A power station needs an electrically driven flanged gate valve to isolate 300 mm pipes that carry water, steam or the vacuum of a turbine condenser. It stands fully open or fully shut for weeks and never throttles. It must hold its position when power fails, and one person must then be able to work it by hand. The hand control must not move when the motor runs, since people stand beside it. The valves stand outdoors in the rain, side by side on a header. The plant offers a three-phase supply and momentary push buttons, but has no cabinet space for switchgear. Operators must see the position on the valve.

The maker is a valve foundry with its own machine shop. There is no money for permanent dies or for cutters made specially for one product.

| Item | Target or limit |
|---|---|
| Volume | 300 a year |
| Pipe flanges | EN 1092-1 DN300 PN10: 445 across, 12 holes of 22 on 400, raised face 370 |
| Face to face | 500 ± 3 mm |
| Passage when open | full 300 mm bore |
| Pressure | 50 mbar absolute to 10 bar; shell test 15 bar |
| Medium | up to 350 °C, at reduced pressure |
| Travel time | 150 s by motor, 10 min by hand |
| Hand effort | 350 N in each of two hands |
| Room from the pipe axis | 1,600 mm up when open, 260 mm to each side |
| Room along the pipe | 350 mm each way from the valve's centre |
| Mass to lift | 300 kg for the valve without its drive |
| Supply and protection | 400 V three-phase, IP55 |
| Works cost | 6,000 euros |

The designer's answer:

**What the gate has to fight**

Shut against 10 bar, the gate carries the pressure on a circle of about 310 mm: 0.0755 m² × 1 MPa = 75 kN. With friction of 0.35 on the faces it takes 26 kN to drag it off. With packing friction I take 30 kN as my working thrust.

Vacuum decides the type of gate. A plain parallel gate is sealed by line pressure alone, and a condenser gives only 0.95 bar × 0.076 m² = 7 kN, or 0.8 MPa on a narrow seat. A wedge brings its own force, so I take one rigid wedge between seats inclined 5° each. It hangs loosely on the stem's T-head to find both seats.

The medium and the cost target settle the metals. A stainless body would suit the water, but only the sealing faces and the stem need it. Body, bonnet and wedge are cast carbon steel, with welded-in seat rings of 304 and 2 mm facings of 430 on the wedge. The price is a softer seat than a hard weld deposit. It will need relapping sooner, with the bonnet off.

**A flat chest under pressure**

A round chest would carry pressure as hoop stress, but a bonnet joint with studs on a 426 mm circle encloses 142,500 mm². The oblong joint, with stud lines 238 × 426 mm, encloses 101,400 mm², so it is lighter and loads its studs less. At 15 bar that is 152 kN on 20 M16 studs, 7.6 kN each from pressure; the preload that seats the gasket is still to be worked out.

Flat walls pay for it. A clamped strip 350 mm wide and 15 mm thick would see 0.5 × 1.5 × (350/15)² = 408 MPa, above the yield of cast steel. The wall therefore can't stand alone: the barrel, a rib standing 29 mm proud and the 32 mm joint flange break up the span. The stress left between them must be worked out before release.

The wedge's web is 30 mm. As a simply supported disc at 10 bar it sees about 1.24 × (155/30)² = 33 MPa.

**The stem**

A non-rising stem would save height, but its thread would work in steam. The height limit allows a rising stem, which keeps thread and grease outside and shows the position.

The thread is Tr36 × 6. At 30 kN and friction 0.15 it needs 30,000 × 0.0165 × tan(3.3° + 8.8°) = 106 N m, about 110 with the thrust bearing. Its lead angle is well under the friction angle, so the valve stays where it stops.

I size the thrust path for 200 N m, which gives 56 kN. The thread root of 29 mm then sees 85 MPa, or 112 MPa with the twist. Between gland and nut 438 mm stand free, and the pinned buckling load is 375 kN. The bronze nut is worst off when shut, with 53 mm engaged: about 20 MPa on the flanks. Its two thrust bearings are rated 75 kN static.

Seven graphite rings seal the stem. A lantern ring above the lowest two takes sealing water, so that a leak under vacuum draws in water and not air.

**Turning the nut by motor**

The stroke of 318 mm is 53 turns. A 1,400 rpm motor at 60:1 takes 53 × 60 / 1,400 = 2.27 min, or 136 s. A worm alone would need 60 teeth, a 150 mm wheel at module 2.5. I put 1.5:1 into a spur pair and 40:1 into the worm, and the wheel shrinks to 100 mm. A 1.1 kW motor gives 7.5 N m; with about half lost, 7.5 × 60 × 0.5 = 225 N m reaches the nut.

The motor ends 318 mm from the output axis. Across the pipe that would break the 260 mm limit, so it lies along the pipe.

The usual worm wheel is cut with a hob matched to its worm, which is a special cutter. Instead the bronze teeth are milled on five axes to the form that the worm generates.

**Knowing when to stop**

A wedge must be stopped by force when shutting and by position when opening. The worm floats 3 mm either way between two packs of disc springs. When the wheel stalls, the worm screws itself along and swings a crank whose cams trip microswitches. Each pack has about 755 N/mm; two packs at the wheel's 50 mm radius give 76 N m per mm. The switches are set to 140 N m closing and 180 opening, and the worm meets its stop near 230. A geared-down shaft carries the limit cams and the dial.

Contactors, phase relay, terminals and a small heater sit in the drive, because the plant has no cabinet for them.

**Turning the nut by hand**

A crank on the worm would be light, but 53 × 40 = 2,120 turns would never fit in 10 minutes. A handwheel fixed to the output would spin with the motor. So a splined clutch slides between two sets of dogs, wheel below and hand sleeve above. A lever lifts it and a latch props it; when the motor starts, a step on the worm wheel kicks the latch away and a spring returns the clutch. The dogs have 10° of lost motion each way for a hammer blow.

Hand drive is then 1:1. The spoke tips run at 240 mm radius, and hands centred 35 mm further in pull at 205 mm, so 110 N m takes 110 / 0.41 = 268 N per hand. At 140 N m it is 341 N. One such pull at the very tip of a 12 mm spoke, 225 mm out from the hub, gives 453 MPa if the hoop that ties the spokes takes no share. That is above the yield of S355, so the spokes are 42CrMo4. What their welds at the hub can bear has yet to be calculated.

**Making 300 a year**

Body, bonnet, yoke and wedge are sand cast in steel; housing, thrust base and top cover in iron; the electrical covers in aluminium. That needs patterns, no dies. It asks for 1.5° of draft, cores that can be supported, and stock on machined faces. Shafts, nut, bush and gland are turned; plates are laser cut. Motor, bearings, disc springs, seals, packing, switches, contactors and fasteners are bought.

**Putting it together**

Seat rings are welded into the body and facings onto the wedge, then lapped. The stem hooks into the wedge and both go down between the guides. Gasket, bonnet, studs, packing, gland and yoke follow.

In the drive, the output shaft goes in first. The worm is screwed in through the wheel's throat from the cap's side, and its second bearing, springs and abutment enter from the motor's side. Fork, clutch, lever, hand sleeve, cover, handwheel and motor come next, then the thrust base and the switchgear. The finished drive is wound down the stem and bolted on.

**Against the brief**

- Flanges and face to face: met, 445 mm across, 12 holes of 22 on 400, raised face 370; 500 mm.
- Full bore: met on paper. A stroke of 312 mm would clear it by only 0.2 mm, less than the tolerance of a casting, and by motor the limit switch trips 3 mm early, which would leave the wedge almost 3 mm into the crown of the bore. The stroke is therefore 318 mm, and the wedge clears the bore by 0.2 + 6 = 6.2 mm by hand and 6.2 − 3 = 3.2 mm by motor. Those 3.2 mm have to cover the wedge's cast rim, so to be tested on the first castings.
- Shell at 15 bar, tightness at 10 bar and at 50 mbar: to be tested.
- 350 °C: cast steel and graphite suit it; the heat that reaches the drive is to be tested. A rigid wedge shut hot may jam on cooling; the torque to free it must be calculated and held against the opening switch's 180 N m.
- Motor travel: met, 136 of 150 s.
- Hand travel: 53 turns, so 5.3 a minute are enough; to be tested.
- Hand effort: not shown. With spoke tips at 190 mm and the hands centred 35 mm further in, moving would take 355 N and full seating torque 452 N. With the tips at 240 mm, full seating torque takes 140 / (2 × 0.205) = 341 N, and the wheel stays inside the 260 mm to each side. That leaves under 3% on a guessed grip, and the 180 N m that the switch allows for opening would take 439 N. So the pull is to be measured, also when opening a wedge that the motor has shut; above 350 N the hand drive needs a reduction gear.
- Holding without power: met by calculation, as the thread's 3.3° lead angle is below its 8.8° friction angle.
- Handwheel still while the motor runs: the clutch frees it, but an O-ring on the turning shaft drags at it; to be tested. The lever misses this: after hand drive it swings back when the motor starts. It must lift the fork through a one-way dog and return by a spring of its own once the latch holds, so that only the fork moves then. Still to be worked out are the dog's seat in the fork, and a spring that raises the lever against its weight and the drag of its seal.
- Height: met, 1,446 of 1,600 mm with the stem up. Sides: met, 242 of 260 mm at the handwheel. Along the pipe: met, 318 of 350 mm.
- Mass without drive: estimated at 259 kg, to be weighed.
- 400 V supply: missed unless the plant has a neutral. The motor and the contactors' main poles take the three phases, but the 230 V coils also need the neutral, which the brief doesn't promise. If the plant has none at the valves, the drive needs a 400/230 V transformer, and a longer starter cover to house it beside the motor. IP55: to be tested.
- Push buttons: met, as the contactors hold themselves in.
- Position on the valve: met, the dial turns 289° and the open stem stands 122 mm above the hub.
- Cost: not costed, which must be done before release. Carbon steel with stainless kept to the faces, the stem and small parts, sand castings, and a direct hand drive serve it.

Two weak spots remain. The lever has to pull loaded dogs apart on a seated valve, which I estimate at 125 to 180 N. The hollow shaft is open to rain: a gutter and a 6 mm drain lead the water out, but the stem thread has only its grease. It needs a clear, closed tube on the hub, which isn't in the model yet.

**The lever still kicks**

The model that follows lacks the lever's dog and spring, the tube over the stem and the transformer. The lever and the tube hold up its release; the transformer waits for the plant's answer about the neutral.

design.py (build123d, millimetres) builds the pieces and their assembly, and ends with product, the parts list, where each made piece names the folder of its shop programs. Its other words: bodies: what moves as one, the first standing still; joins: how the copies of a body hold; joints: a tree, each at 0 in the pose drawn; stops: copies that meet at the end of a range; couples: gears, screws, belts and cables; followers: pushed along until they touch; springs: their two ends; order: each copy with the way it comes from, and how far; show: about six seconds of the product at work; stands: false if it is held, hung or bolted down; mounted: what a wall, door or bench holds; yearly: how many are made in a year; spec: the ratings, loads, sizes and flows of such a product; harnesses: wires and cables with their ends, holds and runs, cut to length; fills: oil, gas, sand, potting or vacuum in a vessel, not drawn. Part 1 of 3:

FILE: design.py
"""Electric flanged wedge gate valve, DN300 PN10, rising stem; drawn shut and in motor drive."""
from math import acos, asin, atan2, cos, degrees, hypot, pi, radians, sin, sqrt, tan

from build123d import *


# Body and wedge, from the pipe's axis
DN, FACE_TO_FACE = 300, 500  # GB/T 12221
FLANGE_D, FLANGE_T, RAISED_D, RAISED_T, FLANGE_NECK = 445, 26, 370, 4, 348  # EN 1092-1 DN300 PN10
FLANGE_CIRCLE, FLANGE_HOLES, FLANGE_HOLE = 400, 12, 22
BARREL_D, SEAT_BOSS_D, DRAFT = 336, 358, 1.5
EDGE_BREAK = 0.5  # round the machined faces of the castings
CHEST_X, CHEST_Y, WALL = 97, 190, 15  # half sizes
JOINT_X, JOINT_Y, JOINT_R, JOINT_T, BODY_TOP = 145, 235, 58, 32, 315
STUD_X, STUD_Y, STUD_PITCH, STUD_HOLE, NUT_LAND = 119, 213, 60, 18, 32
STUDS = [(s * STUD_X, k * STUD_PITCH) for s in (-1, 1) for k in range(-3, 4)] + [(k * STUD_PITCH, s * STUD_Y) for s in (-1, 1) for k in (-1, 0, 1)]
RIB_X, RIB_Z, HUB_T = 126, 226, 9
GUIDE_W, GUIDE_Y, GUIDE_PLAY, HEAD_PLAY = 20, 153, 1.5, 2.5  # the wedge meets its guides before the stem
SEAT_D, SEAT_L, POCKET_DEPTH, SEAT_ANGLE = 322, 32, 10, 5  # square rings in inclined pockets
WEDGE_T, WEDGE_WEB, DISH_D, EAR_Y, EAR_H = 56, 30, 284, 167, 80
FACING_D, FACING_BORE, FACING_T = 320, 292, 2  # the stainless overlay on the wedge, as a ring welded on
STROKE = 318  # clears the bore by 3 mm even where the open limit stops the motor

# Stem, from its foot
STEM_D, STEM_L, LEAD, THREAD_L = 36, 1006, 6, 390  # Tr36 x 6 left hand; its groove is left out
HEAD_D, HEAD_W, HEAD_H, STEM_NECK, SLOT_DEPTH = 60, 48, 19, 31, 39  # the head's long flats keep the stem from turning in the wedge's slot
CONE_D, CONE_Z, CONE_H = 46, 44, 5  # backseat cone

# Bonnet, from its joint face
GASKET_T, DOME_EDGE, DOME_WALL = 3, 68, 11  # gasket and wall
DOME_H = 177
NECK_D, BONNET_H, FOOT_D, FOOT_T, FOOT_BOLT_X, FOOT_BOLT_Y = 90, 274, 190, 23, 66, 45
SPIGOT_D, SPIGOT_H = 80, 4  # centres the yoke
BOX_D, BOX_FLOOR, PACKINGS, PACKING_H, LANTERN_H = 52, 187, 7, 8, 16
BUSH_THREAD, BUSH_D, BUSH_FLATS, BUSH_RIM, STEM_BORE = 48, 60, 55, 6, 36.5
PORT_X, PORT_Z = 52, BOX_FLOOR + 2 * PACKING_H + LANTERN_H / 2  # seal water, ISO 9974 M14 x 1.5
EYE_X, EYE_Z, EYE_SLOT, EYE_ROOT, EYE_FLOOR, LUG_X, LUG_W = 58, 241, 15, 40.5, 226, 73, 40
GLAND_H, GLAND_FLANGE_T, EYE_L = 56, 25, 120

# Yoke, from its feet, and thrust base, from the yoke's top
YOKE_H, WINDOW_H, YOKE_TOP_T, YOKE_TOP_W, YOKE_BORE, FOOT_LAND, TOP_LAND, LAND_H = 482, 312, 45, 146, 44, 53, 44, 10
MOUNT_CIRCLE, MOUNT_SPIGOT = 160, 125  # JB 2920 seat no. 3, 4 x M12
BASE_H, BASE_D, BASE_SQUARE_H, BASE_CIRCLE, BASE_GRIP = 60, 128, 40, 104, 16
RING_THREAD, PILOT_H, THRUST_D, THRUST_Z, THRUST_H = 80, 2, 71, 10, 14
COLLAR_H, NUT_D, NUT_FOOT, NUT_H, GUTTER_D, DRAIN_D = 7, 50, -3, 52, 60, 6
DOG_W, DOG_PLAY, NUT_DOG_H, CLUTCH_DOG_H, KICK = 20, 0.3, 10, 5.5, 0.5
LOST_MOTION = 10  # degrees each way: motor or hand starts free, then strikes the wedge loose

# Actuator, from the stem's axis at the worm's height
FOOT, FLOOR, TOP, CASE_R, ROOM_R, CASE_RUN = -58, -34, 76, 68, 55, 34
MODULE, WHEEL_TEETH, HELIX, WORM_D, WORM_END, WHEEL_W, WHEEL_RIM = 2.5, 40, 4.8, 30, 22, 22, 107
SPUR_MODULE, PINION_TEETH, GEAR_TEETH, PINION_W, GEAR_W, GEAR_X = 1.5, 20, 30, 22, 16, -100
BEARING_X, BEARING_BORE, BEARING_SEAT, BEARING_D, BEARING_W = (-57, 90), 20, 20.01, 52, 15
PACK_L, PACK_SEAT_T, PACK_GUIDE_D, PACK_GUIDE_L, WORM_FLOAT = 17.4, 3, 25, 18.5, 3
MOTOR_X, MOTOR_D, MOTOR_L, MOTOR_FLANGE, MOTOR_FLANGE_T, MOTOR_RISE = -115, 130, 202, 162, 12, 25
MOTOR_SPIGOT, MOTOR_CIRCLE, GEAR_ROOM_X, LEADS_Y, LEADS_ANGLE = 126, 146, -85, 20, -45
LEADS_SPOT = 15, 8  # across and deep: a spot face square to the slanted hole for the leads
ABUTMENT_THREAD, ABUTMENT_H, ABUTMENT_NOSE = 56, 9.5, 2.3  # M56 x 1.5, behind the disc springs at the motor's end
CAP_X, CAP_D, CAP_T, CAP_CIRCLE, CAP_BORE, CAP_NOSE = 115, 84, 10, 70, 57, -5.5
SUMP_X, SUMP_Z, PLUG_LAND = 100.5, (-27, -3), 22  # oil drain and level plugs
SHAFT_D, SHAFT_BORE, SHAFT_FOOT, SHAFT_TOP, LOW_BEARING_Z, END_FLOAT = 52, 38, -65, 102, -49, 0.6
SPLINES, SPLINE_Z, SNAP_Z, SNAP_D, SNAP_ROOT, SNAP_T = 48, 25, 10.3, 55.4, 50.8, 1.5  # involute, module 1; the ring keeps the worm wheel down
CLUTCH_D, CLUTCH_Z, CLUTCH_H, CLUTCH_LIFT, SPRING_D, SPRING_WIRE, SPRING_L, SPRING_SEAT_H = 72, 17.5, 20.5, 12, 60, 3.5, 36, 4
FORK_ARM, FORK_Z, FORK_T, FORK_W, FORK_FRONT, FORK_BACK, FORK_BRIDGE, TRUNNION_D = 18, 29, 25, 102, -42.5, 37, (31, 47), 12
FORK_PIN_L, FORK_PLAY, PEG_L, PEG_OUT = 18, 0.2, 6, 3.2  # pins and pegs are pressed to a gauge, so that the latch spring's legs can't pass a peg's tip
LATCH_L, LATCH_W, LATCH_R, LATCH_T, PEG_D, FORK_PEG, LATCH_PEG = 28.6, 12, 2.5, 3, 2, 8, 11
COIL_R, COIL_WIRE, COIL_PITCH, COIL_LEG = 5, 0.6, 0.7, 7  # the latch's spring
LEVER_D, LEVER_Z, LEVER_BOSS_Y, LEVER_Y, LEVER_L, LEVER_BEND, LEVER_PIN, LEVER_PLAY, LEVER_SEAL_D = 16, 37, 104, 148, 270, 32, 6, 0.2, 30
PAPER_T, TOP_COVER_T, TOP_COVER_H, OIL_X, SLEEVE_TOP, HUB_CIRCLE, HUB_H, HUB_GRIP = 0.5, 12, 24, 72, 105, 60, 27, 16
SPOKES, SPOKE_D, SPOKE_L, SPOKE_RISE, SPOKE_START, SPOKE_ROOT, SPOKE_DEPTH, HOOP_D, HOOP_ROD = 5, 12, 239, 30, 9, (45, 15), 14, 150, 6
STARTER_Y, STARTER_Z, STARTER_X, STARTER_D, STARTER_L, STARTER_EAR = -76, -12, -105, 124, 124, 71
STARTER_ROOM, STARTER_FLOOR, SHELF_Z, SHELF_L, SHELF_W, SHELF_T, CONTACTOR_X, RELAY_X = 112, -64, -34, 154, 60, 4, 81, 146
DRUM_D, DRUM_ROOM, DRUM_BACK, DRUM_FLOOR, DRUM_Y, DRUM_FLANGE, DRUM_CIRCLE = 208, 190, -74, -84, -142, 224, 226
COVER_D, COVER_H, COVER_T, COVER_WALL, BEZEL_D, BEZEL_H, BEZEL_T, WINDOW_D, GLASS_D, GLASS_T = 202, 44, 9, 6, 88, 6, 4, 58, 66, 4
NAMEPLATE, NAMEPLATE_Z = (94, 48, 0.8), -56
ENTRY_X, ENTRY_Y, ENTRY_D = 186, -108, 54
COUNTER_Z, COUNTER_WORM_D, COUNTER_TEETH, DIAL_TEETH = -22, 70, 18, 66  # module 1
TORQUE_X, CRANK, JOURNAL_D, JOURNAL_L, STEP_D, PIVOT_D, PIVOT_DEPTH = 76, 5, 24, 24, 21, 8, 10
STANDOFF_H, PLATE_T, PAD_T, DIAL_H, SWITCH_T, CAM_R, CAM_LIFT, CAM_T = 30, 4, 0.5, 88, 10.3, 11, 2.4, 10
TRIP_ANGLE, OVERRUN = 15, 3  # a switch trips so many degrees before its cam's crest, a limit so many mm before the stroke's end
OPENING_NM, CLOSING_NM, NM_PER_MM = 180, 140, 76  # torque switches as set, and torque for the worm's float
STANDOFFS, HEATER_AT, FUSE_AT = [(30, 50), (38, -48), (-58, 20)], (-21, 68), (22, 67)
STRIPS, POLE_PITCH = {"Terminal strip": (Location((-32, -46), 0), 8), "Control strip": (Location((52, 34), 90), 6)}, 8  # place and poles
TIES = [Location((-58, 4), 0), Location((56, -4), 90)]  # for the loom, and for the plant's cable

AXIS_Z = FLANGE_D / 2
BONNET_Z = AXIS_Z + BODY_TOP + GASKET_T
SLOT_Z = SEAT_D / 2 - SLOT_DEPTH
BUSH_Z = AXIS_Z + SLOT_Z + CONE_Z + STROKE + 1 - BONNET_Z
GLAND_Z = BONNET_Z + BOX_FLOOR + PACKINGS * PACKING_H + LANTERN_H
YOKE_Z = BONNET_Z + BONNET_H
MOUNT_Z = YOKE_Z + YOKE_H
WORM_Z = MOUNT_Z + BASE_H - FOOT
WHEEL_D, WORM_LEAD = MODULE * WHEEL_TEETH / cos(radians(HELIX)), pi * MODULE / cos(radians(HELIX))
WORM_Y = (WHEEL_D + WORM_D) / 2
SPUR_CENTRES = SPUR_MODULE * (PINION_TEETH + GEAR_TEETH) / 2
MOTOR_Y, MOTOR_Z = WORM_Y + SPUR_CENTRES * cos(radians(MOTOR_RISE)), SPUR_CENTRES * sin(radians(MOTOR_RISE))
DRUM_X, DIAL_Z = (COUNTER_WORM_D + COUNTER_TEETH) / 2, COUNTER_Z + (COUNTER_TEETH + DIAL_TEETH) / 2
PACK_X = BEARING_X[0] - PACK_SEAT_T, BEARING_X[1] + BEARING_W + PACK_SEAT_T
FORK_TILT, FORK_LATCHED, FORK_LIFTED = (degrees(asin((LEVER_Z - z) / FORK_ARM)) for z in (FORK_Z, WHEEL_W / 2 + LATCH_L, FORK_Z + CLUTCH_LIFT))
LEVER_X, LEVER_PIN_Y = FORK_ARM * cos(radians(FORK_TILT)), (FORK_BACK + FORK_W / 2) / 2
SPRING_Z = CLUTCH_Z + CLUTCH_H
SLEEVE_Z, HIGH_BEARING_Z = SPRING_Z + CLUTCH_LIFT, SPRING_Z + SPRING_L + SPRING_SEAT_H
PITCH = {2.5: 0.45, 3: 0.5, 4: 0.7, 5: 0.8, 6: 1, 8: 1.25, 12: 1.75, 14: 1.5, 40: 1.5, 56: 1.5}
SLOPE, PRESS, PIN_PRESS = tan(radians(DRAFT)), 0.015, 0.03
UP, DOWN = (Align.CENTER, Align.CENTER, Align.MIN), (Align.CENTER, Align.CENTER, Align.MAX)


# ---------------------------------------------------------------- places and common features

def right(x=0, y=0, z=0):
    return Location(Plane((x, y, z), (0, 1, 0), (1, 0, 0)))


def left(x=0, y=0, z=0):
    return Location(Plane((x, y, z), (0, -1, 0), (-1, 0, 0)))


def front(x=0, y=0, z=0):
    return Location(Plane((x, y, z), (1, 0, 0), (0, -1, 0)))


def back(x=0, y=0, z=0):
    return Location(Plane((x, y, z), (1, 0, 0), (0, 1, 0)))


def under(x=0, y=0, z=0):
    return Location((x, y, z), (180, 0, 0))


def polar(r, angle):
    return r * cos(radians(angle)), r * sin(radians(angle))


def circle_of(d, n, start=0):
    return [polar(d / 2, start + 360 * k / n) for k in range(n)]


def corners(x, y):
    return [(x, y), (-x, y), (-x, -y), (x, -y)]


def turned(outside, inside=None):
    """A solid about z. Both profiles rise, as (diameter, height) or (diameter, height, corner radius)."""
    outline = outside + (inside or [(0, outside[0][1]), (0, outside[-1][1])])[::-1]
    with BuildPart() as solid:
        with BuildSketch(Plane.XZ) as section:
            Polygon(*[(p[0] / 2, p[1]) for p in outline], align=None)
            for d, z, r in (p for p in outline if len(p) == 3):
                fillet(section.vertices().sort_by_distance((d / 2, z))[0], r)
        revolve(axis=Axis.Z)
    return solid.part


def plain(d, start, end):
    return [(d, start), (d, end)]


def eased(d, start, end, edge=0.5):
    """A chamfered length of shaft; with a negative edge, of bore."""
    return [(d - 2 * edge, start), (d, start + abs(edge)), (d, end - abs(edge)), (d - 2 * edge, end)]


def ring(d, hole, h):
    return turned(plain(d, 0, h), plain(hole, 0, h))


def groove(face_d, root_d, z, width):
    return Pos(0, 0, z - width / 2) * ring(max(face_d, root_d), min(face_d, root_d), width)


def bore(d, depth):
    Cylinder(d / 2, depth, align=DOWN, mode=Mode.SUBTRACT)


def led_in(d, depth):
    """A bore with a lead-in for a seal or bearing."""
    bore(d, depth)
    Cone(d / 2, d / 2 + 1, 1, align=DOWN, mode=Mode.SUBTRACT)


def tapped(d, depth):
    bore(d, depth)
    bore(d - PITCH[d], depth + 3 * PITCH[d])


def break_rims(piece, *places):
    """Chamfers the open outline of the machined face at each place."""
    for plane in map(Plane, places):
        face = piece.faces().filter_by(plane).filter_by(lambda f: plane.contains(f.center())).sort_by(SortBy.AREA)[-1]
        chamfer([edge for edge in face.outer_wire().edges() if not piece.part.is_inside(edge @ 0.5 + plane.z_dir)], EDGE_BREAK)


def flats(width, z, h):
    with Locations((0, 0, z)), GridLocations(1, width + 60, 1, 2):
        Box(120, 60, h, align=UP, mode=Mode.SUBTRACT)


def dog_slot(z, h, angle=0):
    with Locations(Location((0, 0, z), angle)):
        Box(120, DOG_W + DOG_PLAY, h, align=UP, mode=Mode.SUBTRACT)


def key(width, height, length):
    with BuildPart() as bar:
        with BuildSketch():
            SlotOverall(length, width, rotation=90)
        extrude(amount=height)
    return bar.part


def drafted(x, y, r=0, draft=DRAFT):
    """An oblong of half sizes x and y, widest at the parting y = 0, with corners r."""
    with BuildSketch() as plan:
        end = x - y * tan(radians(draft))
        Polygon((x, 0), (end, y), (-end, y), (-x, 0), (-end, -y), (end, -y), align=None)
        if r:
            fillet(plan.vertices().filter_by(lambda v: abs(v.Y) > 1), r)
    return plan.sketch


def teeth(module, count):
    """An involute gear's outline, 20 degrees, backlash a tenth of the module, with a tooth on +x."""
    r = module * count / 2
    base, root, tip = r * cos(radians(20)), r - 1.25 * module, r + module
    involute = lambda at: tan(acos(min(base / at, 1))) - acos(min(base / at, 1))
    half = lambda at: degrees(pi / 2 / count - 0.05 * module / r + involute(r) - involute(at))
    low = max(base, root - 0.1)
    flank = [polar(at, half(at)) for at in (low + (tip - low) * (k / 4) ** 1.5 for k in range(5))]
    with BuildSketch() as tooth:
        with BuildLine():
            Polyline((root - 1, 0), polar(root - 0.3, half(low)), flank[0])
            Spline(flank)
            mirror(about=Plane.XZ)
            ThreePointArc(flank[-1], (tip, 0), polar(tip, -half(tip)))
        make_face()
    with BuildSketch() as outline:
        Circle(root)
        with PolarLocations(0, count):
            add(tooth.sketch)
    return outline.sketch


def worm_groove(d, module):
    """Outside, root, root width and included angle of a worm's groove."""
    return d + 2 * module, d - 2.5 * module, round(module * (pi / 2 - 2.5 * tan(radians(20))), 2), 40


def helix(outside, root, width, angle, lead, turns, left_hand=False):
    """The given turns of a groove that crosses +x at z = 0."""
    mouth = width / 2 + abs(outside + 0.6 - root) / 2 * tan(radians(angle / 2))
    with BuildPart() as turn:
        with BuildSketch(Plane.XZ):
            Polygon((root / 2, -width / 2), (outside / 2 + 0.3, -mouth), (outside / 2 + 0.3, mouth), (root / 2, width / 2), align=None)
        sweep(path=Edge.make_helix(lead, lead, root / 2, lefthand=left_hand), is_frenet=True)
    return [Pos(0, 0, k * lead) * turn.part for k in turns]


# ---------------------------------------------------------------- valve

FLANGE_BACK = FACE_TO_FACE / 2 - RAISED_T - FLANGE_T
FLANGE = [(FLANGE_NECK, FLANGE_BACK), *eased(FLANGE_D, FLANGE_BACK, FLANGE_BACK + FLANGE_T, 2), *plain(RAISED_D, FLANGE_BACK + FLANGE_T, FACE_TO_FACE / 2 - EDGE_BREAK),
          (RAISED_D - 2 * EDGE_BREAK, FACE_TO_FACE / 2)]
WATERWAY = eased(DN, -FACE_TO_FACE / 2, FACE_TO_FACE / 2, -EDGE_BREAK)
JOINT_FACES = [Pos(0, 0, BODY_TOP), under(z=BODY_TOP - JOINT_T)]
SEAT_PLANE = Plane((WEDGE_T / 2, 0, 0), z_dir=(cos(radians(SEAT_ANGLE)), 0, -sin(radians(SEAT_ANGLE))))
SEATS = [Rot(0, 0, a) * SEAT_PLANE.location for a in (0, 180)]
FOOT_BOLTS = corners(FOOT_BOLT_X, FOOT_BOLT_Y)


def chest(x, y, r, top):
    """The round-bottomed case that the wedge moves in."""
    with BuildPart() as case:
        with BuildSketch():
            add(drafted(x, y, r))
            split(bisect_by=Plane.XZ)
        revolve(axis=Axis.X, revolution_arc=180)
        extrude(drafted(x, y, r), top)
    return case.part


def body_outside():
    barrel = [(SEAT_BOSS_D + 14, 90), (SEAT_BOSS_D, 100, 10), (SEAT_BOSS_D, 114, 14), (BARREL_D, 130, 30), (BARREL_D, FLANGE_BACK - 30, 30), (FLANGE_NECK, FLANGE_BACK - 8)]
    with BuildPart() as body:
        add(chest(CHEST_X, CHEST_Y, 12, BODY_TOP))
        with Locations(right(), left()):
            add(turned([(SEAT_BOSS_D + 14, 80)] + barrel + FLANGE))
        with BuildSketch(Plane.XY.offset(BODY_TOP)):
            add(drafted(JOINT_X, JOINT_Y, JOINT_R))
        extrude(amount=-JOINT_T)
        with BuildSketch(Plane(right(z=BODY_TOP - JOINT_T))):  # hub between the nuts' lands
            add(drafted(HUB_T, STUD_Y - NUT_LAND / 2), rotation=90)
        extrude(amount=STUD_X - NUT_LAND / 2, both=True)
        fillet(body.edges(Select.NEW).filter_by_position(Axis.Z, 0, BODY_TOP - JOINT_T - 1), 3)
        with BuildPart():  # rib that stiffens the flat walls
            with BuildSketch(Plane(right(z=RIB_Z))):
                add(drafted(9, CHEST_Y), rotation=90)
            extrude(amount=JOINT_X, both=True)
            extrude(drafted(RIB_X, CHEST_Y - 6, 26), BODY_TOP, mode=Mode.INTERSECT)
        fillet(body.edges(Select.NEW).filter_by(lambda e: e.length > 100), 4)
    return body.part


def body_room(top):
    with BuildPart() as room:
        add(chest(CHEST_X - WALL, CHEST_Y - WALL, 8, top))
        with Locations((0, 0, BODY_TOP - 6)), GridLocations(1, 2 * GUIDE_Y + 40, 1, 2):
            Box(GUIDE_W, 40, BODY_TOP + CHEST_Y, align=DOWN, mode=Mode.SUBTRACT)  # guide ribs
        fillet(room.edges(Select.NEW).filter_by(lambda e: e.length > 2 * GUIDE_W), 3)
        add([seat * turned(plain(SEAT_BOSS_D, SEAT_L - POCKET_DEPTH, CHEST_X)) for seat in SEATS], mode=Mode.SUBTRACT)
    return room.part


def make_body():
    bolt_hole = turned(eased(FLANGE_HOLE, 0, FLANGE_T, -EDGE_BREAK))
    with BuildPart() as body:
        add(body_outside())
        add(body_room(BODY_TOP), mode=Mode.SUBTRACT)
        add([seat * turned(plain(SEAT_D, 0, SEAT_L)) for seat in SEATS], mode=Mode.SUBTRACT)
        add(right() * turned(WATERWAY), mode=Mode.SUBTRACT)
        break_rims(body, *JOINT_FACES)
        with Locations(right(FLANGE_BACK), left(-FLANGE_BACK)):
            with PolarLocations(FLANGE_CIRCLE / 2, FLANGE_HOLES, 180 / FLANGE_HOLES):
                add(bolt_hole, mode=Mode.SUBTRACT)
        with Locations([(x, y, BODY_TOP) for x, y in STUDS]):
            bore(STUD_HOLE, JOINT_T)
    return body.part


SEAT_RING = ([*plain(SEAT_D - 0.1, 0, SEAT_L - 1), (SEAT_D - 2.1, SEAT_L)], [(DN + 1.5, 0), (DN + 7, SEAT_L)])  # the cone keeps the full bore clear


def make_seat_ring():
    return turned(*SEAT_RING)


def wedge_casting(stock=0):
    """A disc with two guide ears, dished from both sides."""
    with BuildPart() as wedge:
        add(right() * turned([(SEAT_D + 1, 0), (SEAT_D - 2, 50)]))
        with BuildSketch(Plane.YZ):
            RectangleRounded(2 * EAR_Y, EAR_H, 8)
        extrude(amount=23, taper=DRAFT)
        add(right() * turned([(DISH_D - 30, WEDGE_WEB / 2, 10), (DISH_D, 50)]), mode=Mode.SUBTRACT)
        with BuildSketch(Plane(right(z=SLOT_Z))):  # boss round the T-slot
            RectangleRounded(150, 40, 18)
        extrude(amount=40, taper=5)
        fillet(wedge.edges(Select.NEW).filter_by(GeomType.LINE), 5)
        split(bisect_by=SEAT_PLANE.offset(stock - FACING_T), keep=Keep.BOTTOM)
        mirror(about=Plane.YZ)
    return wedge.part


T_HALF = [(width / 2 + HEAD_PLAY, z) for width, z in plain(HEAD_W, SLOT_Z, SLOT_Z + HEAD_H + 0.3) + plain(STEM_NECK, SLOT_Z + HEAD_H + 0.3, EAR_Y)]
T_SLOT = T_HALF + [(-x, z) for x, z in T_HALF[::-1]]


def make_wedge():
    with BuildPart() as wedge:
        add(wedge_casting())
        with BuildSketch(Plane.XZ):
            Polygon(*T_SLOT, align=None)
        extrude(amount=EAR_Y, both=True, mode=Mode.SUBTRACT)
        with GridLocations(1, 2 * (GUIDE_Y - GUIDE_PLAY) + 40, 1, 2):
            Box(GUIDE_W + 2 * GUIDE_PLAY, 40, SEAT_D, mode=Mode.SUBTRACT)
    return wedge.part


def make_wedge_facing():
    return ring(FACING_D, FACING_BORE, FACING_T)


STEM = [(HEAD_D - 2, 0), *plain(HEAD_D, 1, HEAD_H), (STEM_NECK, HEAD_H, 1.5), (STEM_NECK, CONE_Z - 3, 1.5), *plain(CONE_D, CONE_Z - 3, CONE_Z),
        *plain(STEM_D, CONE_Z + CONE_H, STEM_L - 4), (STEM_D - 8, STEM_L)]


def make_stem():
    with BuildPart() as stem:
        add(turned(STEM))
        flats(HEAD_W, 0, HEAD_H)
    return stem.part


def make_bonnet_gasket():
    with BuildPart() as gasket:
        with BuildSketch():
            RectangleRounded(2 * JOINT_X - 16, 2 * JOINT_Y - 8, JOINT_R - 4)
            RectangleRounded(2 * (CHEST_X - WALL) + 8, 2 * (CHEST_Y - WALL) + 8, 12, mode=Mode.SUBTRACT)
            with Locations(STUDS):
                Circle(STUD_HOLE / 2, mode=Mode.SUBTRACT)
        extrude(amount=GASKET_T)
    return gasket.part


def dome(wall):
    """The bonnet's arch, that much inside its outer face."""
    x, y = CHEST_X - wall, CHEST_Y - wall
    with BuildPart() as arch:
        add(right(z=DOME_H - CHEST_Y) * Rot(0, 0, -90) * turned([(2 * y, side * (x + 1), DOME_EDGE - wall) for side in (-1, 1)]))
        extrude(drafted(x, JOINT_Y), BONNET_H, mode=Mode.INTERSECT)
    return arch.part


def bonnet_outside():
    neck_top = BONNET_H - FOOT_T
    with BuildPart() as bonnet:
        with BuildSketch(Plane.YZ):
            add(drafted(JOINT_T + 8, JOINT_Y + 1), rotation=90)
        extrude(amount=JOINT_X + 1, both=True)
        extrude(drafted(JOINT_X, JOINT_Y, JOINT_R), 2 * JOINT_T, mode=Mode.INTERSECT)
        add(dome(0))
        fillet(bonnet.edges(Select.NEW), 5)
        add(turned([(176, 110), (NECK_D, 184, 40), (NECK_D, neck_top - 18, 10), (NECK_D + 28, neck_top), *plain(SPIGOT_D, neck_top, BONNET_H + SPIGOT_H)]))
        fillet(bonnet.edges(Select.NEW), 20)
        with BuildPart():  # yoke flange
            with BuildSketch(Plane(right(z=BONNET_H))):
                add(drafted(FOOT_T + 4, FOOT_D), rotation=90)
            extrude(amount=FOOT_D, both=True)
            Cylinder(FOOT_D / 2, BONNET_H, align=UP, mode=Mode.INTERSECT)
        with BuildSketch(Plane(front(z=EYE_Z + 4))):  # lugs for the eye bolts
            RectangleRounded(2 * LUG_X, 38, 14)
        extrude(amount=LUG_W / 2, both=True, taper=DRAFT)
        with Locations(left(z=PORT_Z)):
            Cylinder(13, PORT_X + 2, align=UP)
    return bonnet.part


NUT_SEATS, NUT_SEAT_D = corners(88, 60), 80  # milled under the flange
STUFFING_BOX = [*plain(BUSH_D + 16, 140, BUSH_Z + BUSH_RIM), *plain(BUSH_THREAD, BUSH_Z + BUSH_RIM, BOX_FLOOR), *plain(BOX_D, BOX_FLOOR, BONNET_H + SPIGOT_H)]


def make_bonnet():
    with BuildPart() as bonnet:
        add(bonnet_outside())
        add([dome(DOME_WALL), turned(STUFFING_BOX)], mode=Mode.SUBTRACT)
        with Locations([(x, y, JOINT_T + 10) for x, y in STUDS]):
            bore(NUT_LAND, 10)
            bore(STUD_HOLE, JOINT_T + 10)
        with Locations([(x, y, BONNET_H) for x, y in FOOT_BOLTS]):
            bore(13.5, FOOT_T)
        with Locations((0, 0, BONNET_H - FOOT_T)), Locations(NUT_SEATS):
            bore(NUT_SEAT_D, LAND_H)
        add([Location((x, 0, EYE_FLOOR), 90) * key(EYE_SLOT, 60, 2 * (FOOT_D / 2 - EYE_ROOT)) for x in (-FOOT_D / 2, FOOT_D / 2)], mode=Mode.SUBTRACT)
        with Locations(front(-EYE_X, 0, EYE_Z), front(EYE_X, 0, EYE_Z)):
            Cylinder((12 - PIN_PRESS) / 2, FOOT_D, mode=Mode.SUBTRACT)
        with Locations(left(-PORT_X, 0, PORT_Z)):
            Cylinder(14, 3, align=UP, mode=Mode.SUBTRACT)
            tapped(14, 14)
            bore(6, PORT_X)
    return bonnet.part


BUSH_H = BOX_FLOOR - BUSH_Z
BACKSEAT = ([(BUSH_D - 1, 0), *plain(BUSH_D, 0.5, BUSH_RIM), *plain(BUSH_THREAD, BUSH_RIM, BUSH_H - 1), (BUSH_THREAD - 2, BUSH_H)],
            [(CONE_D - 2, 0), *plain(STEM_BORE, (CONE_D - 2 - STEM_BORE) / 2, BUSH_H)])
BACKSEAT_RELIEF = (BUSH_THREAD, BUSH_THREAD - 2.4, BUSH_RIM + 1.5, 3)


def make_backseat_bush():
    with BuildPart() as bush:
        add(turned(*BACKSEAT))
        add(groove(*BACKSEAT_RELIEF), mode=Mode.SUBTRACT)
        flats(BUSH_FLATS, 0, BUSH_RIM)
    return bush.part


LANTERN = (eased(BOX_D - 0.3, 0, LANTERN_H), plain(STEM_D + 1, 0, LANTERN_H))
LANTERN_GROOVE = (BOX_D, BOX_D - 7, LANTERN_H / 2, 8)


def make_lantern_ring():
    with BuildPart() as lantern:
        add(turned(*LANTERN))
        add(groove(*LANTERN_GROOVE), mode=Mode.SUBTRACT)
        with Locations(right(z=LANTERN_H / 2), front(z=LANTERN_H / 2)):
            Cylinder(2.5, BOX_D, mode=Mode.SUBTRACT)
    return lantern.part


GLAND = ([(BOX_D - 1.3, 0), *plain(BOX_D - 0.3, 0.5, GLAND_H - 8), *plain(60, GLAND_H - 8, GLAND_H - 1), (58, GLAND_H)], eased(STEM_BORE, 0, GLAND_H, -0.5))


def make_gland():
    return turned(*GLAND)


def eared(d, reach, ear_d):
    """A disc with an ear at each end of x, joined by tangents."""
    angle = degrees(acos((d - ear_d) / 2 / reach))
    (x0, y0), (x1, y1) = polar(d / 2, angle), polar(ear_d / 2, angle)
    with BuildSketch() as outline:
        with BuildLine():
            for s in (-1, 1):
                ThreePointArc((-x0, s * y0), (0, s * d / 2), (x0, s * y0))
                ThreePointArc((s * (reach + x1), y1), (s * (reach + ear_d / 2), 0), (s * (reach + x1), -y1))
            for start, end in zip(corners(x0, y0), corners(reach + x1, y1)):
                Line(start, end)
        make_face()
    return outline.sketch


def gland_flange_blank():
    with BuildSketch() as blank:
        add(eared(70, EYE_X, 30))
        Circle(20, mode=Mode.SUBTRACT)
    return blank.sketch


def make_gland_flange():
    with BuildPart() as flange:
        extrude(gland_flange_blank(), GLAND_FLANGE_T, dir=(0, 0, 1))
        with Locations((0, 0, GLAND_FLANGE_T)), GridLocations(2 * EYE_X, 1, 2, 1):
            bore(13.5, GLAND_FLANGE_T)
    return flange.part


def yoke_top():
    return Rot(0, 0, 90) * drafted(YOKE_TOP_W / 2 + 1, YOKE_TOP_W / 2, 14)


def yoke_casting(stock=0):
    """Two ribbed legs on a split foot, a column and the actuator's seat; parted at x = 0."""
    top = YOKE_H - YOKE_TOP_T
    with BuildPart() as yoke:
        with BuildSketch(Plane.XY.offset(-stock)):
            Circle(FOOT_D / 2)
        with BuildSketch(Plane.XY.offset(YOKE_H + stock - 60)):
            add(yoke_top())
        extrude(amount=60)
        with BuildSketch(Plane.XZ):
            add(drafted(FOOT_T + 4, FOOT_D), rotation=90)
            with Locations((0, YOKE_H)):
                add(drafted(YOKE_TOP_T + 4, FOOT_D), rotation=90)
        extrude(amount=FOOT_D, both=True, mode=Mode.INTERSECT)
        legs, column, ribs = [(FOOT_T, 48, 72), (WINDOW_H + 12, 42, 57)], [(WINDOW_H, 38, 49), (top, 38, 49)], [(FOOT_T, 9, 88), (top, 9, 58)]
        for rows in legs, column, ribs:
            for z, x, y in rows:
                with BuildSketch(Plane.XY.offset(z)):
                    add(drafted(y, x, 5), rotation=90)
            loft(ruled=True)
        fillet(yoke.edges(Select.NEW).filter_by(lambda e: e.length > 100), 3)
        for side in -1, 1:
            for x, grow in (0, 0), (side * FOOT_D, FOOT_D * SLOPE):
                half = [(27 + grow, -20), (27 + grow, FOOT_T + 4 - grow), (54 + grow, FOOT_T + 4 - grow), (39 + grow, WINDOW_H + grow)]
                with BuildSketch(Plane.YZ.offset(x)) as window:
                    Polygon(*half, *[(-y, z) for y, z in half[::-1]], align=None)
                    fillet(window.vertices(), 6)
            loft(ruled=True, mode=Mode.SUBTRACT)
    return yoke.part


def make_yoke():
    with BuildPart() as yoke:
        add(yoke_casting())
        for x, z in (FOOT_LAND, FOOT_T), (TOP_LAND, YOKE_H - YOKE_TOP_T - LAND_H):  # lands for the bolts
            with Locations((0, 0, z)), GridLocations(2 * x + 50, 1, 2, 1):
                Box(50, FOOT_D, LAND_H, align=UP, mode=Mode.SUBTRACT)
        with Locations(under()):
            bore(SPIGOT_D, FOOT_T + 6)
            with Locations(FOOT_BOLTS):
                bore(13.5, FOOT_T)
        with Locations((0, 0, YOKE_H)):
            bore(MOUNT_SPIGOT, SPIGOT_H + 1)
            bore(YOKE_BORE, YOKE_H - WINDOW_H + 2)
            with Locations(circle_of(MOUNT_CIRCLE, 4, 45)):
                bore(13.5, YOKE_TOP_T)
    return yoke.part


# ---------------------------------------------------------------- thrust base

COLLAR_Z, ROOF_Z = THRUST_Z + THRUST_H, THRUST_Z + 2 * THRUST_H + COLLAR_H
PILOT_Z, GUTTER_Z, DRAIN_Z = THRUST_Z - PILOT_H, NUT_H - 0.5, NUT_H + 2
BASE_BORE = [(RING_THREAD + 1, -SPIGOT_H), *plain(RING_THREAD, 0.5 - SPIGOT_H, PILOT_Z), *plain(THRUST_D, PILOT_Z, ROOF_Z + 0.1), (NUT_D + 1.5, ROOF_Z + 0.1), *plain(NUT_D + 0.1, ROOF_Z + 1.3, BASE_H)]
BASE_RELIEF = (RING_THREAD - 2, RING_THREAD + 0.6, PILOT_Z - 1.5, 3)
NIPPLE_Y, NIPPLE_Z, LOCK_Z, BASE_DOWELS = 63, COLLAR_Z + COLLAR_H / 2, 4.5, circle_of(BASE_CIRCLE, 2)


def base_casting(stock=0):
    with BuildPart() as base:
        with BuildSketch():
            RectangleRounded(BASE_D + 4, BASE_D + 4, 14)
        extrude(amount=BASE_SQUARE_H, taper=DRAFT)
        with Locations(circle_of(MOUNT_CIRCLE, 4, 45)):
            add(turned([(30, 0), (28, BASE_SQUARE_H - 2, 4)]))
        add(turned([(BASE_D, 0), (BASE_D - 2 * (BASE_H + stock) * SLOPE, BASE_H + stock)]))
    return base.part


def make_thrust_base():
    with BuildPart() as base:
        add(base_casting())
        Cylinder((MOUNT_SPIGOT - 0.1) / 2, SPIGOT_H, align=DOWN)
        add([turned(BASE_BORE), groove(*BASE_RELIEF)], mode=Mode.SUBTRACT)
        with Locations(under()), Locations(circle_of(MOUNT_CIRCLE, 4, 45)):
            tapped(12, 24)
        with Locations(under(z=-SPIGOT_H)), Locations(circle_of(BASE_CIRCLE, 4, 45)):
            bore(15, SPIGOT_H + BASE_H - BASE_GRIP)
            bore(9, SPIGOT_H + BASE_H)
        with Locations((0, 0, BASE_H)), Locations(BASE_DOWELS):
            bore(6.05, 12)
        with Locations(back(0, NIPPLE_Y, NIPPLE_Z)):
            Cylinder(7.5, 5, align=UP, mode=Mode.SUBTRACT)
            bore(6, 8)
            bore(5, 30)
        with Locations(back(0, NIPPLE_Y + 3, LOCK_Z)):
            bore(6, 29)
        with Locations((0, 0, BASE_H)):  # rain that falls down the hollow shaft runs out by gutter and drain
            bore(GUTTER_D, BASE_H - GUTTER_Z)
        with Locations(back(0, NIPPLE_Y, DRAIN_Z)):
            bore(DRAIN_D, NIPPLE_Y - GUTTER_D / 2 + 1)
    return base.part


RING_H = THRUST_Z + SPIGOT_H
THRUST_RING = ([*eased(RING_THREAD, 0, RING_H - PILOT_H - 0.5, 1), *plain(THRUST_D - 0.05, RING_H - PILOT_H - 0.5, RING_H - 0.3), (THRUST_D - 0.65, RING_H)], eased(NUT_D + 0.2, 0, RING_H, -0.8))
SPANNER_HOLES = circle_of(65, 2)


def make_thrust_ring():
    with BuildPart() as lock:
        add(turned(*THRUST_RING))
        with Locations(under()), Locations(SPANNER_HOLES):
            bore(6, 6)
    return lock.part


STEM_NUT = ([(NUT_D - 2, NUT_FOOT), *plain(NUT_D + PRESS, NUT_FOOT + 1, COLLAR_Z), *plain(66, COLLAR_Z, COLLAR_Z + COLLAR_H), *plain(NUT_D + PRESS, COLLAR_Z + COLLAR_H, NUT_H + NUT_DOG_H - 1),
             (NUT_D - 2, NUT_H + NUT_DOG_H)], plain(STEM_D, NUT_FOOT, NUT_H + NUT_DOG_H))
NUT_SEALS, GREASE_WAY = [(NUT_D + 1, NUT_D - 4, z, 3.3) for z in (3, ROOF_Z + 3.5)], right(33, 0, NIPPLE_Z)
NUT_ROOT = (STEM_D - 2, STEM_D + 1, 1.93, 30)  # ISO 2904: the root clears the stem's crest; only this much of the groove is drawn


def make_stem_nut():
    with BuildPart() as nut:
        add(turned(*STEM_NUT))
        add([groove(*seal) for seal in NUT_SEALS], mode=Mode.SUBTRACT)
        for turn in helix(*NUT_ROOT, LEAD, range(-11, 1), left_hand=True):
            add(Pos(0, 0, NUT_H + NUT_DOG_H) * turn, mode=Mode.SUBTRACT)
        flats(DOG_W, NUT_H, NUT_DOG_H)
        with Locations(GREASE_WAY):
            bore(3, 18)
    return nut.part


# ---------------------------------------------------------------- actuator: housing and covers

RIM_R = (CASE_R + ROOM_R) / 2 - 0.5
TOP_SCREWS = [polar(RIM_R, a) for a in (105, 180, 255)] + [(CASE_RUN + x, y) for x, y in (polar(RIM_R, a) for a in (-75, 0, 75))]
TOP_DOWELS = [(CASE_RUN / 2, s * RIM_R) for s in (-1, 1)]
MOTOR, CAP = left(MOTOR_X, MOTOR_Y, MOTOR_Z), right(CAP_X, WORM_Y)
STARTER, SHELF = left(STARTER_X, STARTER_Y, STARTER_Z), left(STARTER_FLOOR, STARTER_Y, STARTER_Z + SHELF_Z)
DRUM, DECK = front(DRUM_X, DRUM_Y), front(DRUM_X, DRUM_FLOOR)
LEADS = Pos(MOTOR_X, LEADS_Y) * Rot(0, 0, LEADS_ANGLE) * left()
COUNTER_AT, DIAL_AT, TORQUE_AT = (0, COUNTER_Z), (0, DIAL_Z), (TORQUE_X - DRUM_X, -CRANK)
SHAFT_WAYS = [(COUNTER_AT, 40), (TORQUE_AT, WORM_Y - DRUM_FLOOR)]
SHELF_SCREWS, STARTER_SCREWS = [(-14, 21), (14, 21)], [(0, STARTER_EAR), (0, -STARTER_EAR)]
EARTHS = [DECK * Pos(-76, -30), left(STARTER_FLOOR, STARTER_Y - 4, STARTER_Z + 42)]  # of the supply, and of the motor
ENTRY, LEVER_BOSS, TRUNNION = right(ENTRY_X, ENTRY_Y), back(LEVER_X, LEVER_BOSS_Y, LEVER_Z), front(LEVER_X, DRUM_FLOOR, LEVER_Z)
SUMP_PORTS = [right(SUMP_X, 0, z) for z in SUMP_Z]
FACED = [(Pos(CASE_RUN / 2, 0, TOP), 190, 2 * CASE_R + 2), (MOTOR, 270, 180), (CAP, 96, 96),
         (STARTER, STARTER_D + 12, 170), (DRUM, 240, 240), (ENTRY, 60, 60), (LEVER_BOSS * Pos(0, -10), 52, 64)]  # joint faces: place, width, height
WORM_MOUTH, ABUTMENT_X, ABUTMENT_CORE = left(MOTOR_X, WORM_Y), PACK_X[0] - PACK_L, ABUTMENT_THREAD - PITCH[ABUTMENT_THREAD]


def oblong(r):
    with BuildSketch() as plan:
        with Locations((CASE_RUN / 2, 0)):
            SlotCenterToCenter(CASE_RUN, 2 * r)
    return plan.sketch


def boss(d, height=0):
    """A round boss at that height, with skirts that meet the parting."""
    with BuildSketch() as outline:
        with Locations((0, height)):
            Circle(d / 2)
        if height:
            wide, (x, y) = d / 2 + 0.1 + abs(height) * SLOPE, polar(d / 2 - 0.1, 25)
            half = [(x, height - y * height / abs(height)), (wide, 0), (d / 2 - 0.1, height)] if abs(height) < y else [(wide, 0), (d / 2 - 0.1, height)]
            Polygon(*(half + [(-u, v) for u, v in half[::-1]])[::1 if height > 0 else -1], align=None)
    return outline.sketch


def lump(outline, place, start, end):
    """An outline run along a level axis; its ends lean in from the parting z = 0."""
    with BuildPart() as solid:
        extrude(Pos(0, 0, start - 1) * outline, end - start + 2, dir=(0, 0, 1))
        with BuildSketch(Plane((0, 0, (start + end) / 2), (0, 0, 1), (-1, 0, 0))):
            add(drafted((end - start) / 2, DRUM_FLANGE / 2 + 5))
        extrude(amount=DRUM_FLANGE, both=True, mode=Mode.INTERSECT)
    return place * solid.part


def drum_flange():
    with BuildSketch() as outline:
        add(drafted(DRUM_FLANGE / 2 + 0.5, DRUM_FLANGE / 2, 84))
    return outline.sketch


def starter_flange():
    with BuildSketch() as outline:
        add(eared(STARTER_D + 8, STARTER_EAR, 16), rotation=90)
    return outline.sketch


def housing_casting():
    """The outside as cast, with stock on the joint faces."""
    with BuildPart() as casting:
        for h in TOP + 3, FOOT - 3:
            extrude(oblong(CASE_R + 2), h, taper=DRAFT)
            with BuildSketch(), Locations((14, DRUM_BACK + 20)):
                RectangleRounded(156, 52, 6)
            extrude(amount=h * 0.9, taper=DRAFT)
        add(lump(boss(BEARING_D + 22), right(0, WORM_Y), GEAR_ROOM_X, CAP_X - 10))
        add(lump(boss(CAP_D + 2), right(0, WORM_Y), CAP_X - 24, CAP_X + 4))
        add(lump(boss(MOTOR_FLANGE, MOTOR_Z), right(0, MOTOR_Y), MOTOR_X - 5, GEAR_ROOM_X + 12))
        add(lump(drafted(36, 19, 8), right(0, LEADS_Y - 10), MOTOR_X - 5, -ROOM_R))
        add(lump(boss(STARTER_D + 4, STARTER_Z), right(0, STARTER_Y), STARTER_X, STARTER_FLOOR + 12))
        add(lump(boss(STARTER_D + 9, STARTER_Z) + Pos(0, STARTER_Z) * starter_flange(), right(0, STARTER_Y), STARTER_X - 5, STARTER_X + 14))
        add(lump(boss(DRUM_D), front(DRUM_X), -DRUM_BACK - 2, -DRUM_Y))
        add(lump(drum_flange(), front(DRUM_X), -DRUM_Y - 15, 5 - DRUM_Y))
        add(lump(boss(ENTRY_D), right(0, ENTRY_Y), DRUM_X, ENTRY_X + 4))
        add(lump(boss(LEVER_SEAL_D + 12, LEVER_Z), front(LEVER_X), -LEVER_BOSS_Y - 4, 0))
    return casting.part


def housing_rooms():
    """The cored rooms for the gears and the switches."""
    with BuildPart() as rooms:
        extrude(Pos(0, 0, FLOOR) * oblong(ROOM_R), TOP + 40 - FLOOR)
        fillet(rooms.edges().group_by(Axis.Z)[0], 3)
        with BuildSketch(Plane.XY.offset(FLOOR)), Locations((TORQUE_X + 4, 38)):  # lug that carries the torque shaft beside its crank
            RectangleRounded(44, 40, 6)
        extrude(amount=45, taper=DRAFT, mode=Mode.SUBTRACT)
        add(DECK * turned([(DRUM_ROOM, 2.5, 3), (DRUM_ROOM, 110)]))
    return rooms.part


def make_gear_housing():
    with BuildPart() as housing:
        add(housing_casting())
        add(housing_rooms(), mode=Mode.SUBTRACT)
        for face, width, height in FACED:
            with Locations(face):
                Box(width, height, 26, align=UP, mode=Mode.SUBTRACT)
        break_rims(housing, *[face for face, _, _ in FACED])
        with Locations((0, 0, TOP)):
            with Locations(TOP_SCREWS):
                tapped(6, 12)
            with Locations(TOP_DOWELS):
                bore(6 - PRESS, 10)
        with Locations((0, 0, FLOOR)):
            led_in(80, FLOOR - LOW_BEARING_Z)
        with Locations(under(z=FOOT)):
            led_in(72, FLOOR - FOOT)
            Cylinder(CASE_R + 1, 26, align=UP, mode=Mode.SUBTRACT)
            with Locations(circle_of(BASE_CIRCLE, 4, 45)):
                tapped(8, 16)
            with Locations(BASE_DOWELS):
                bore(6 - PRESS, 12)
        break_rims(housing, under(z=FOOT))
        with Locations(MOTOR):
            bore(MOTOR_SPIGOT, GEAR_ROOM_X - MOTOR_X)
            with Locations(circle_of(MOTOR_CIRCLE, 4, 45)):
                tapped(8, 16)
        with Locations(LEADS * Pos(0, 0, 10)):
            bore(LEADS_SPOT[0], 10 + LEADS_SPOT[1])
            bore(12, 76)
        with Locations(WORM_MOUTH):
            bore(ABUTMENT_THREAD + 1, GEAR_ROOM_X - MOTOR_X)
            bore(ABUTMENT_THREAD, ABUTMENT_X - ABUTMENT_NOSE - MOTOR_X)
            bore(ABUTMENT_CORE, ABUTMENT_X - MOTOR_X)
        with Locations(CAP):
            led_in(CAP_BORE, 0.5 - CAP_NOSE)
            bore(BEARING_D, CAP_X - ABUTMENT_X)
            with Locations(circle_of(CAP_CIRCLE, 4, 45)):
                tapped(6, 12)
        with Locations(STARTER):
            bore(STARTER_ROOM, STARTER_FLOOR - STARTER_X)
            with Locations(STARTER_SCREWS):
                bore(6, 16)
        with Locations(*[SHELF * Pos(at) for at in SHELF_SCREWS], *EARTHS):
            tapped(4, 8)
        with Locations(left(STARTER_FLOOR, ENTRY_Y)):
            bore(32, 20)
        with Locations(ENTRY):
            bore(40, 14)
            bore(38.5, 62)
        with Locations(LEVER_BOSS):
            led_in(LEVER_SEAL_D, 7)
            bore(LEVER_D + LEVER_PLAY, LEVER_BOSS_Y - FORK_BACK)
        with Locations(TRUNNION):
            bore(TRUNNION_D - PRESS, FORK_FRONT - DRUM_FLOOR)
        with Locations(SUMP_PORTS):
            Cylinder(PLUG_LAND / 2, 4, align=UP, mode=Mode.SUBTRACT)
            bore(14, 16)
        with Locations(DRUM), Locations(circle_of(DRUM_CIRCLE, 4, 45)):
            bore(6, 16)
        with Locations(DECK):
            Cylinder(DRUM_ROOM / 2 - 4, 5, align=UP, mode=Mode.SUBTRACT)
            for at, depth in SHAFT_WAYS:
                with Locations(at):
                    led_in(JOURNAL_D, JOURNAL_L)
                    bore(STEP_D, depth)
            with Locations(DIAL_AT):
                bore(PIVOT_D, PIVOT_DEPTH)
            with Locations(STANDOFFS):
                tapped(5, 9)
    return housing.part


def top_cover_casting(stock=0):
    with BuildPart() as cover:
        extrude(oblong(CASE_R), TOP_COVER_T + 2, taper=DRAFT)
        fillet(cover.edges().group_by(Axis.Z)[-1], 2)
        add(turned([(110, TOP_COVER_T + 1), (98, TOP_COVER_T + 3, 4), (96, TOP_COVER_H + stock)]))
    return cover.part


TOP_COVER_BORE = [(CLUTCH_D + 2, 0), *plain(CLUTCH_D, 1, TOP_COVER_H)]


def make_top_cover():
    with BuildPart() as cover:
        add(top_cover_casting())
        add(turned(TOP_COVER_BORE), mode=Mode.SUBTRACT)
        for places, d, land in (TOP_SCREWS, 6.6, 12), (TOP_DOWELS, 6.05, 0), ([(OIL_X, 0)], 14, 22):
            with Locations((0, 0, TOP_COVER_T + 2)), Locations(places):
                bore(d, TOP_COVER_T + 2)
                bore(land or d, 2)
    return cover.part


def make_top_gasket():
    with BuildPart() as gasket:
        with BuildSketch():
            add(oblong(CASE_R - 0.5))
            add(oblong(ROOM_R), mode=Mode.SUBTRACT)
            with Locations(TOP_SCREWS + TOP_DOWELS):
                Circle(3.3, mode=Mode.SUBTRACT)
        extrude(amount=PAPER_T)
    return gasket.part


LEADS_AT, OUTLET = (MOTOR_Y - LEADS_Y, -MOTOR_Z), (36, 34, 8)  # where the leads leave the motor's flange


def make_motor_gasket():
    with BuildPart() as gasket:
        with BuildSketch():
            Circle(MOTOR_FLANGE / 2 - 1)
            with Locations(LEADS_AT):
                RectangleRounded(*OUTLET)
                SlotOverall(17, 12, mode=Mode.SUBTRACT)
            Circle(MOTOR_SPIGOT / 2 + 0.2, mode=Mode.SUBTRACT)
            with Locations(circle_of(MOTOR_CIRCLE, 4, 45)):
                Circle(4.5, mode=Mode.SUBTRACT)
        extrude(amount=PAPER_T)
    return gasket.part


CAP_FLOOR, CAP_STOP = PACK_X[1] + PACK_L - CAP_X, PACK_X[1] + PACK_GUIDE_L + WORM_FLOAT - CAP_X
SPRING_CAP = ([(CAP_BORE - 0.9, CAP_NOSE), *plain(CAP_BORE - 0.1, CAP_NOSE + 0.4, 0), *eased(CAP_D, 0, CAP_T), *plain(60, CAP_T, 18), (58, 19)],
              [*plain(BEARING_D, CAP_NOSE, CAP_FLOOR), *plain(28, CAP_FLOOR, CAP_STOP), *plain(0, CAP_STOP, 19)])
CAP_GROOVE = (CAP_BORE, CAP_BORE - 2.3, -3, 2.1)


def make_spring_cap():
    with BuildPart() as cap:
        add(turned(*SPRING_CAP))
        add(groove(*CAP_GROOVE), mode=Mode.SUBTRACT)
        with Locations((0, 0, CAP_T)), Locations(circle_of(CAP_CIRCLE, 4, 45)):
            bore(6.6, CAP_T)
    return cap.part


SWITCH_SEAL, STARTER_SEAL = (DRUM_ROOM + 16, DRUM_ROOM + 8, 1.15, 2.3), (STARTER_ROOM + 15, STARTER_ROOM + 7, 1.15, 2.3)
SWITCH_CUP, STARTER_CUP, GLASS_Z = (COVER_D, COVER_D - 2.5, COVER_H), (STARTER_D + 2, STARTER_D - 3, STARTER_L), COVER_H + BEZEL_H - GLASS_T - 0.2
BEZEL_SCREWS = circle_of(76, 3, -35)


def cup_room(d, top, h):
    return turned([(d - 2 * COVER_WALL, 0), (top - 2 * COVER_WALL, h - COVER_WALL, 4)])

def cup(flange, d, top, h):
    """A cover as cast: a flange and a drafted cup."""
    with BuildPart() as cover:
        extrude(flange, COVER_T + 2, taper=DRAFT)
        add(turned([(d, 0), (top, h, 5)]))
        fillet(cover.edges(Select.NEW).group_by(Axis.Z)[-1], 2)
        add(cup_room(d, top, h), mode=Mode.SUBTRACT)
    return cover.part


def switch_cover_casting():
    with BuildPart() as cover:
        add(cup(drum_flange(), *SWITCH_CUP))
        add(Pos(DIAL_AT) * turned([(BEZEL_D + 4, COVER_H - 1), (BEZEL_D, COVER_H + BEZEL_H + 2)]))
        fillet(cover.edges(Select.NEW), 2)
    return cover.part


def make_switch_cover():
    with BuildPart() as cover:
        add(switch_cover_casting())
        add(groove(*SWITCH_SEAL), mode=Mode.SUBTRACT)
        with Locations((*DIAL_AT, COVER_H + BEZEL_H)):
            Cylinder(BEZEL_D, 2, align=UP, mode=Mode.SUBTRACT)
            bore(GLASS_D + 0.6, COVER_H + BEZEL_H - GLASS_Z)
            bore(WINDOW_D, BEZEL_H + COVER_WALL)
            with Locations(BEZEL_SCREWS):
                tapped(3, 7)
        with Locations((0, 0, COVER_T + 2)), Locations(circle_of(DRUM_CIRCLE, 4, 45)):
            bore(12, 2)
            bore(6.6, COVER_T + 2)
    return cover.part


def make_window():
    return turned(plain(GLASS_D, 0, GLASS_T))


def bezel_blank():
    with BuildSketch() as blank:
        Circle(BEZEL_D / 2)
        Circle(WINDOW_D / 2, mode=Mode.SUBTRACT)
        with Locations((0, WINDOW_D / 2)):  # the mark that the dial is read against
            RegularPolygon(3, 4, mode=Mode.SUBTRACT)
    return blank.sketch


def make_bezel():
    with BuildPart() as bezel:
        extrude(bezel_blank(), BEZEL_T)
        with Locations((0, 0, BEZEL_T)), Locations(BEZEL_SCREWS):
            bore(3.4, BEZEL_T)
    return bezel.part


def make_nameplate():
    with BuildPart() as plate:
        with BuildSketch():
            RectangleRounded(*NAMEPLATE[:2], 3)
        extrude(amount=NAMEPLATE[2])
    return plate.part


def starter_cover_casting():
    return cup(starter_flange(), *STARTER_CUP)


def make_starter_cover():
    with BuildPart() as cover:
        add(starter_cover_casting())
        add(groove(*STARTER_SEAL), mode=Mode.SUBTRACT)
        with Locations((0, 0, COVER_T + 2)), Locations(STARTER_SCREWS):
            bore(12, 2)
            bore(6.6, COVER_T + 2)
    return cover.part


# ---------------------------------------------------------------- actuator: drive

GEAR_BORE, GEAR_KEYWAY, CRANK_D, CRANK_PLAY = 14, (9.3, 5.05), 4, 0.1
GEAR_END = GEAR_X - GEAR_W / 2
WORM_GROOVE, COUNTER_GROOVE = worm_groove(WORM_D, MODULE), worm_groove(COUNTER_WORM_D, 1)
# The thread runs out at the gear's end, which passes the wheel's throat
WORM_SHAFT = [(GEAR_BORE - 1, GEAR_END - 3.5), *plain(GEAR_BORE, GEAR_END - 3, GEAR_END + GEAR_W), *plain(BEARING_BORE - 1, GEAR_END + GEAR_W, BEARING_X[0]),
              *plain(BEARING_SEAT, BEARING_X[0] + 0.5, BEARING_X[0] + BEARING_W), (29, BEARING_X[0] + BEARING_W), *plain(WORM_GROOVE[0], BEARING_X[0] + BEARING_W + 3, BEARING_X[1] - 3),
              (29, BEARING_X[1]), *plain(BEARING_SEAT, BEARING_X[1], BEARING_X[1] + BEARING_W - 0.5), (BEARING_BORE - 1, BEARING_X[1] + BEARING_W)]
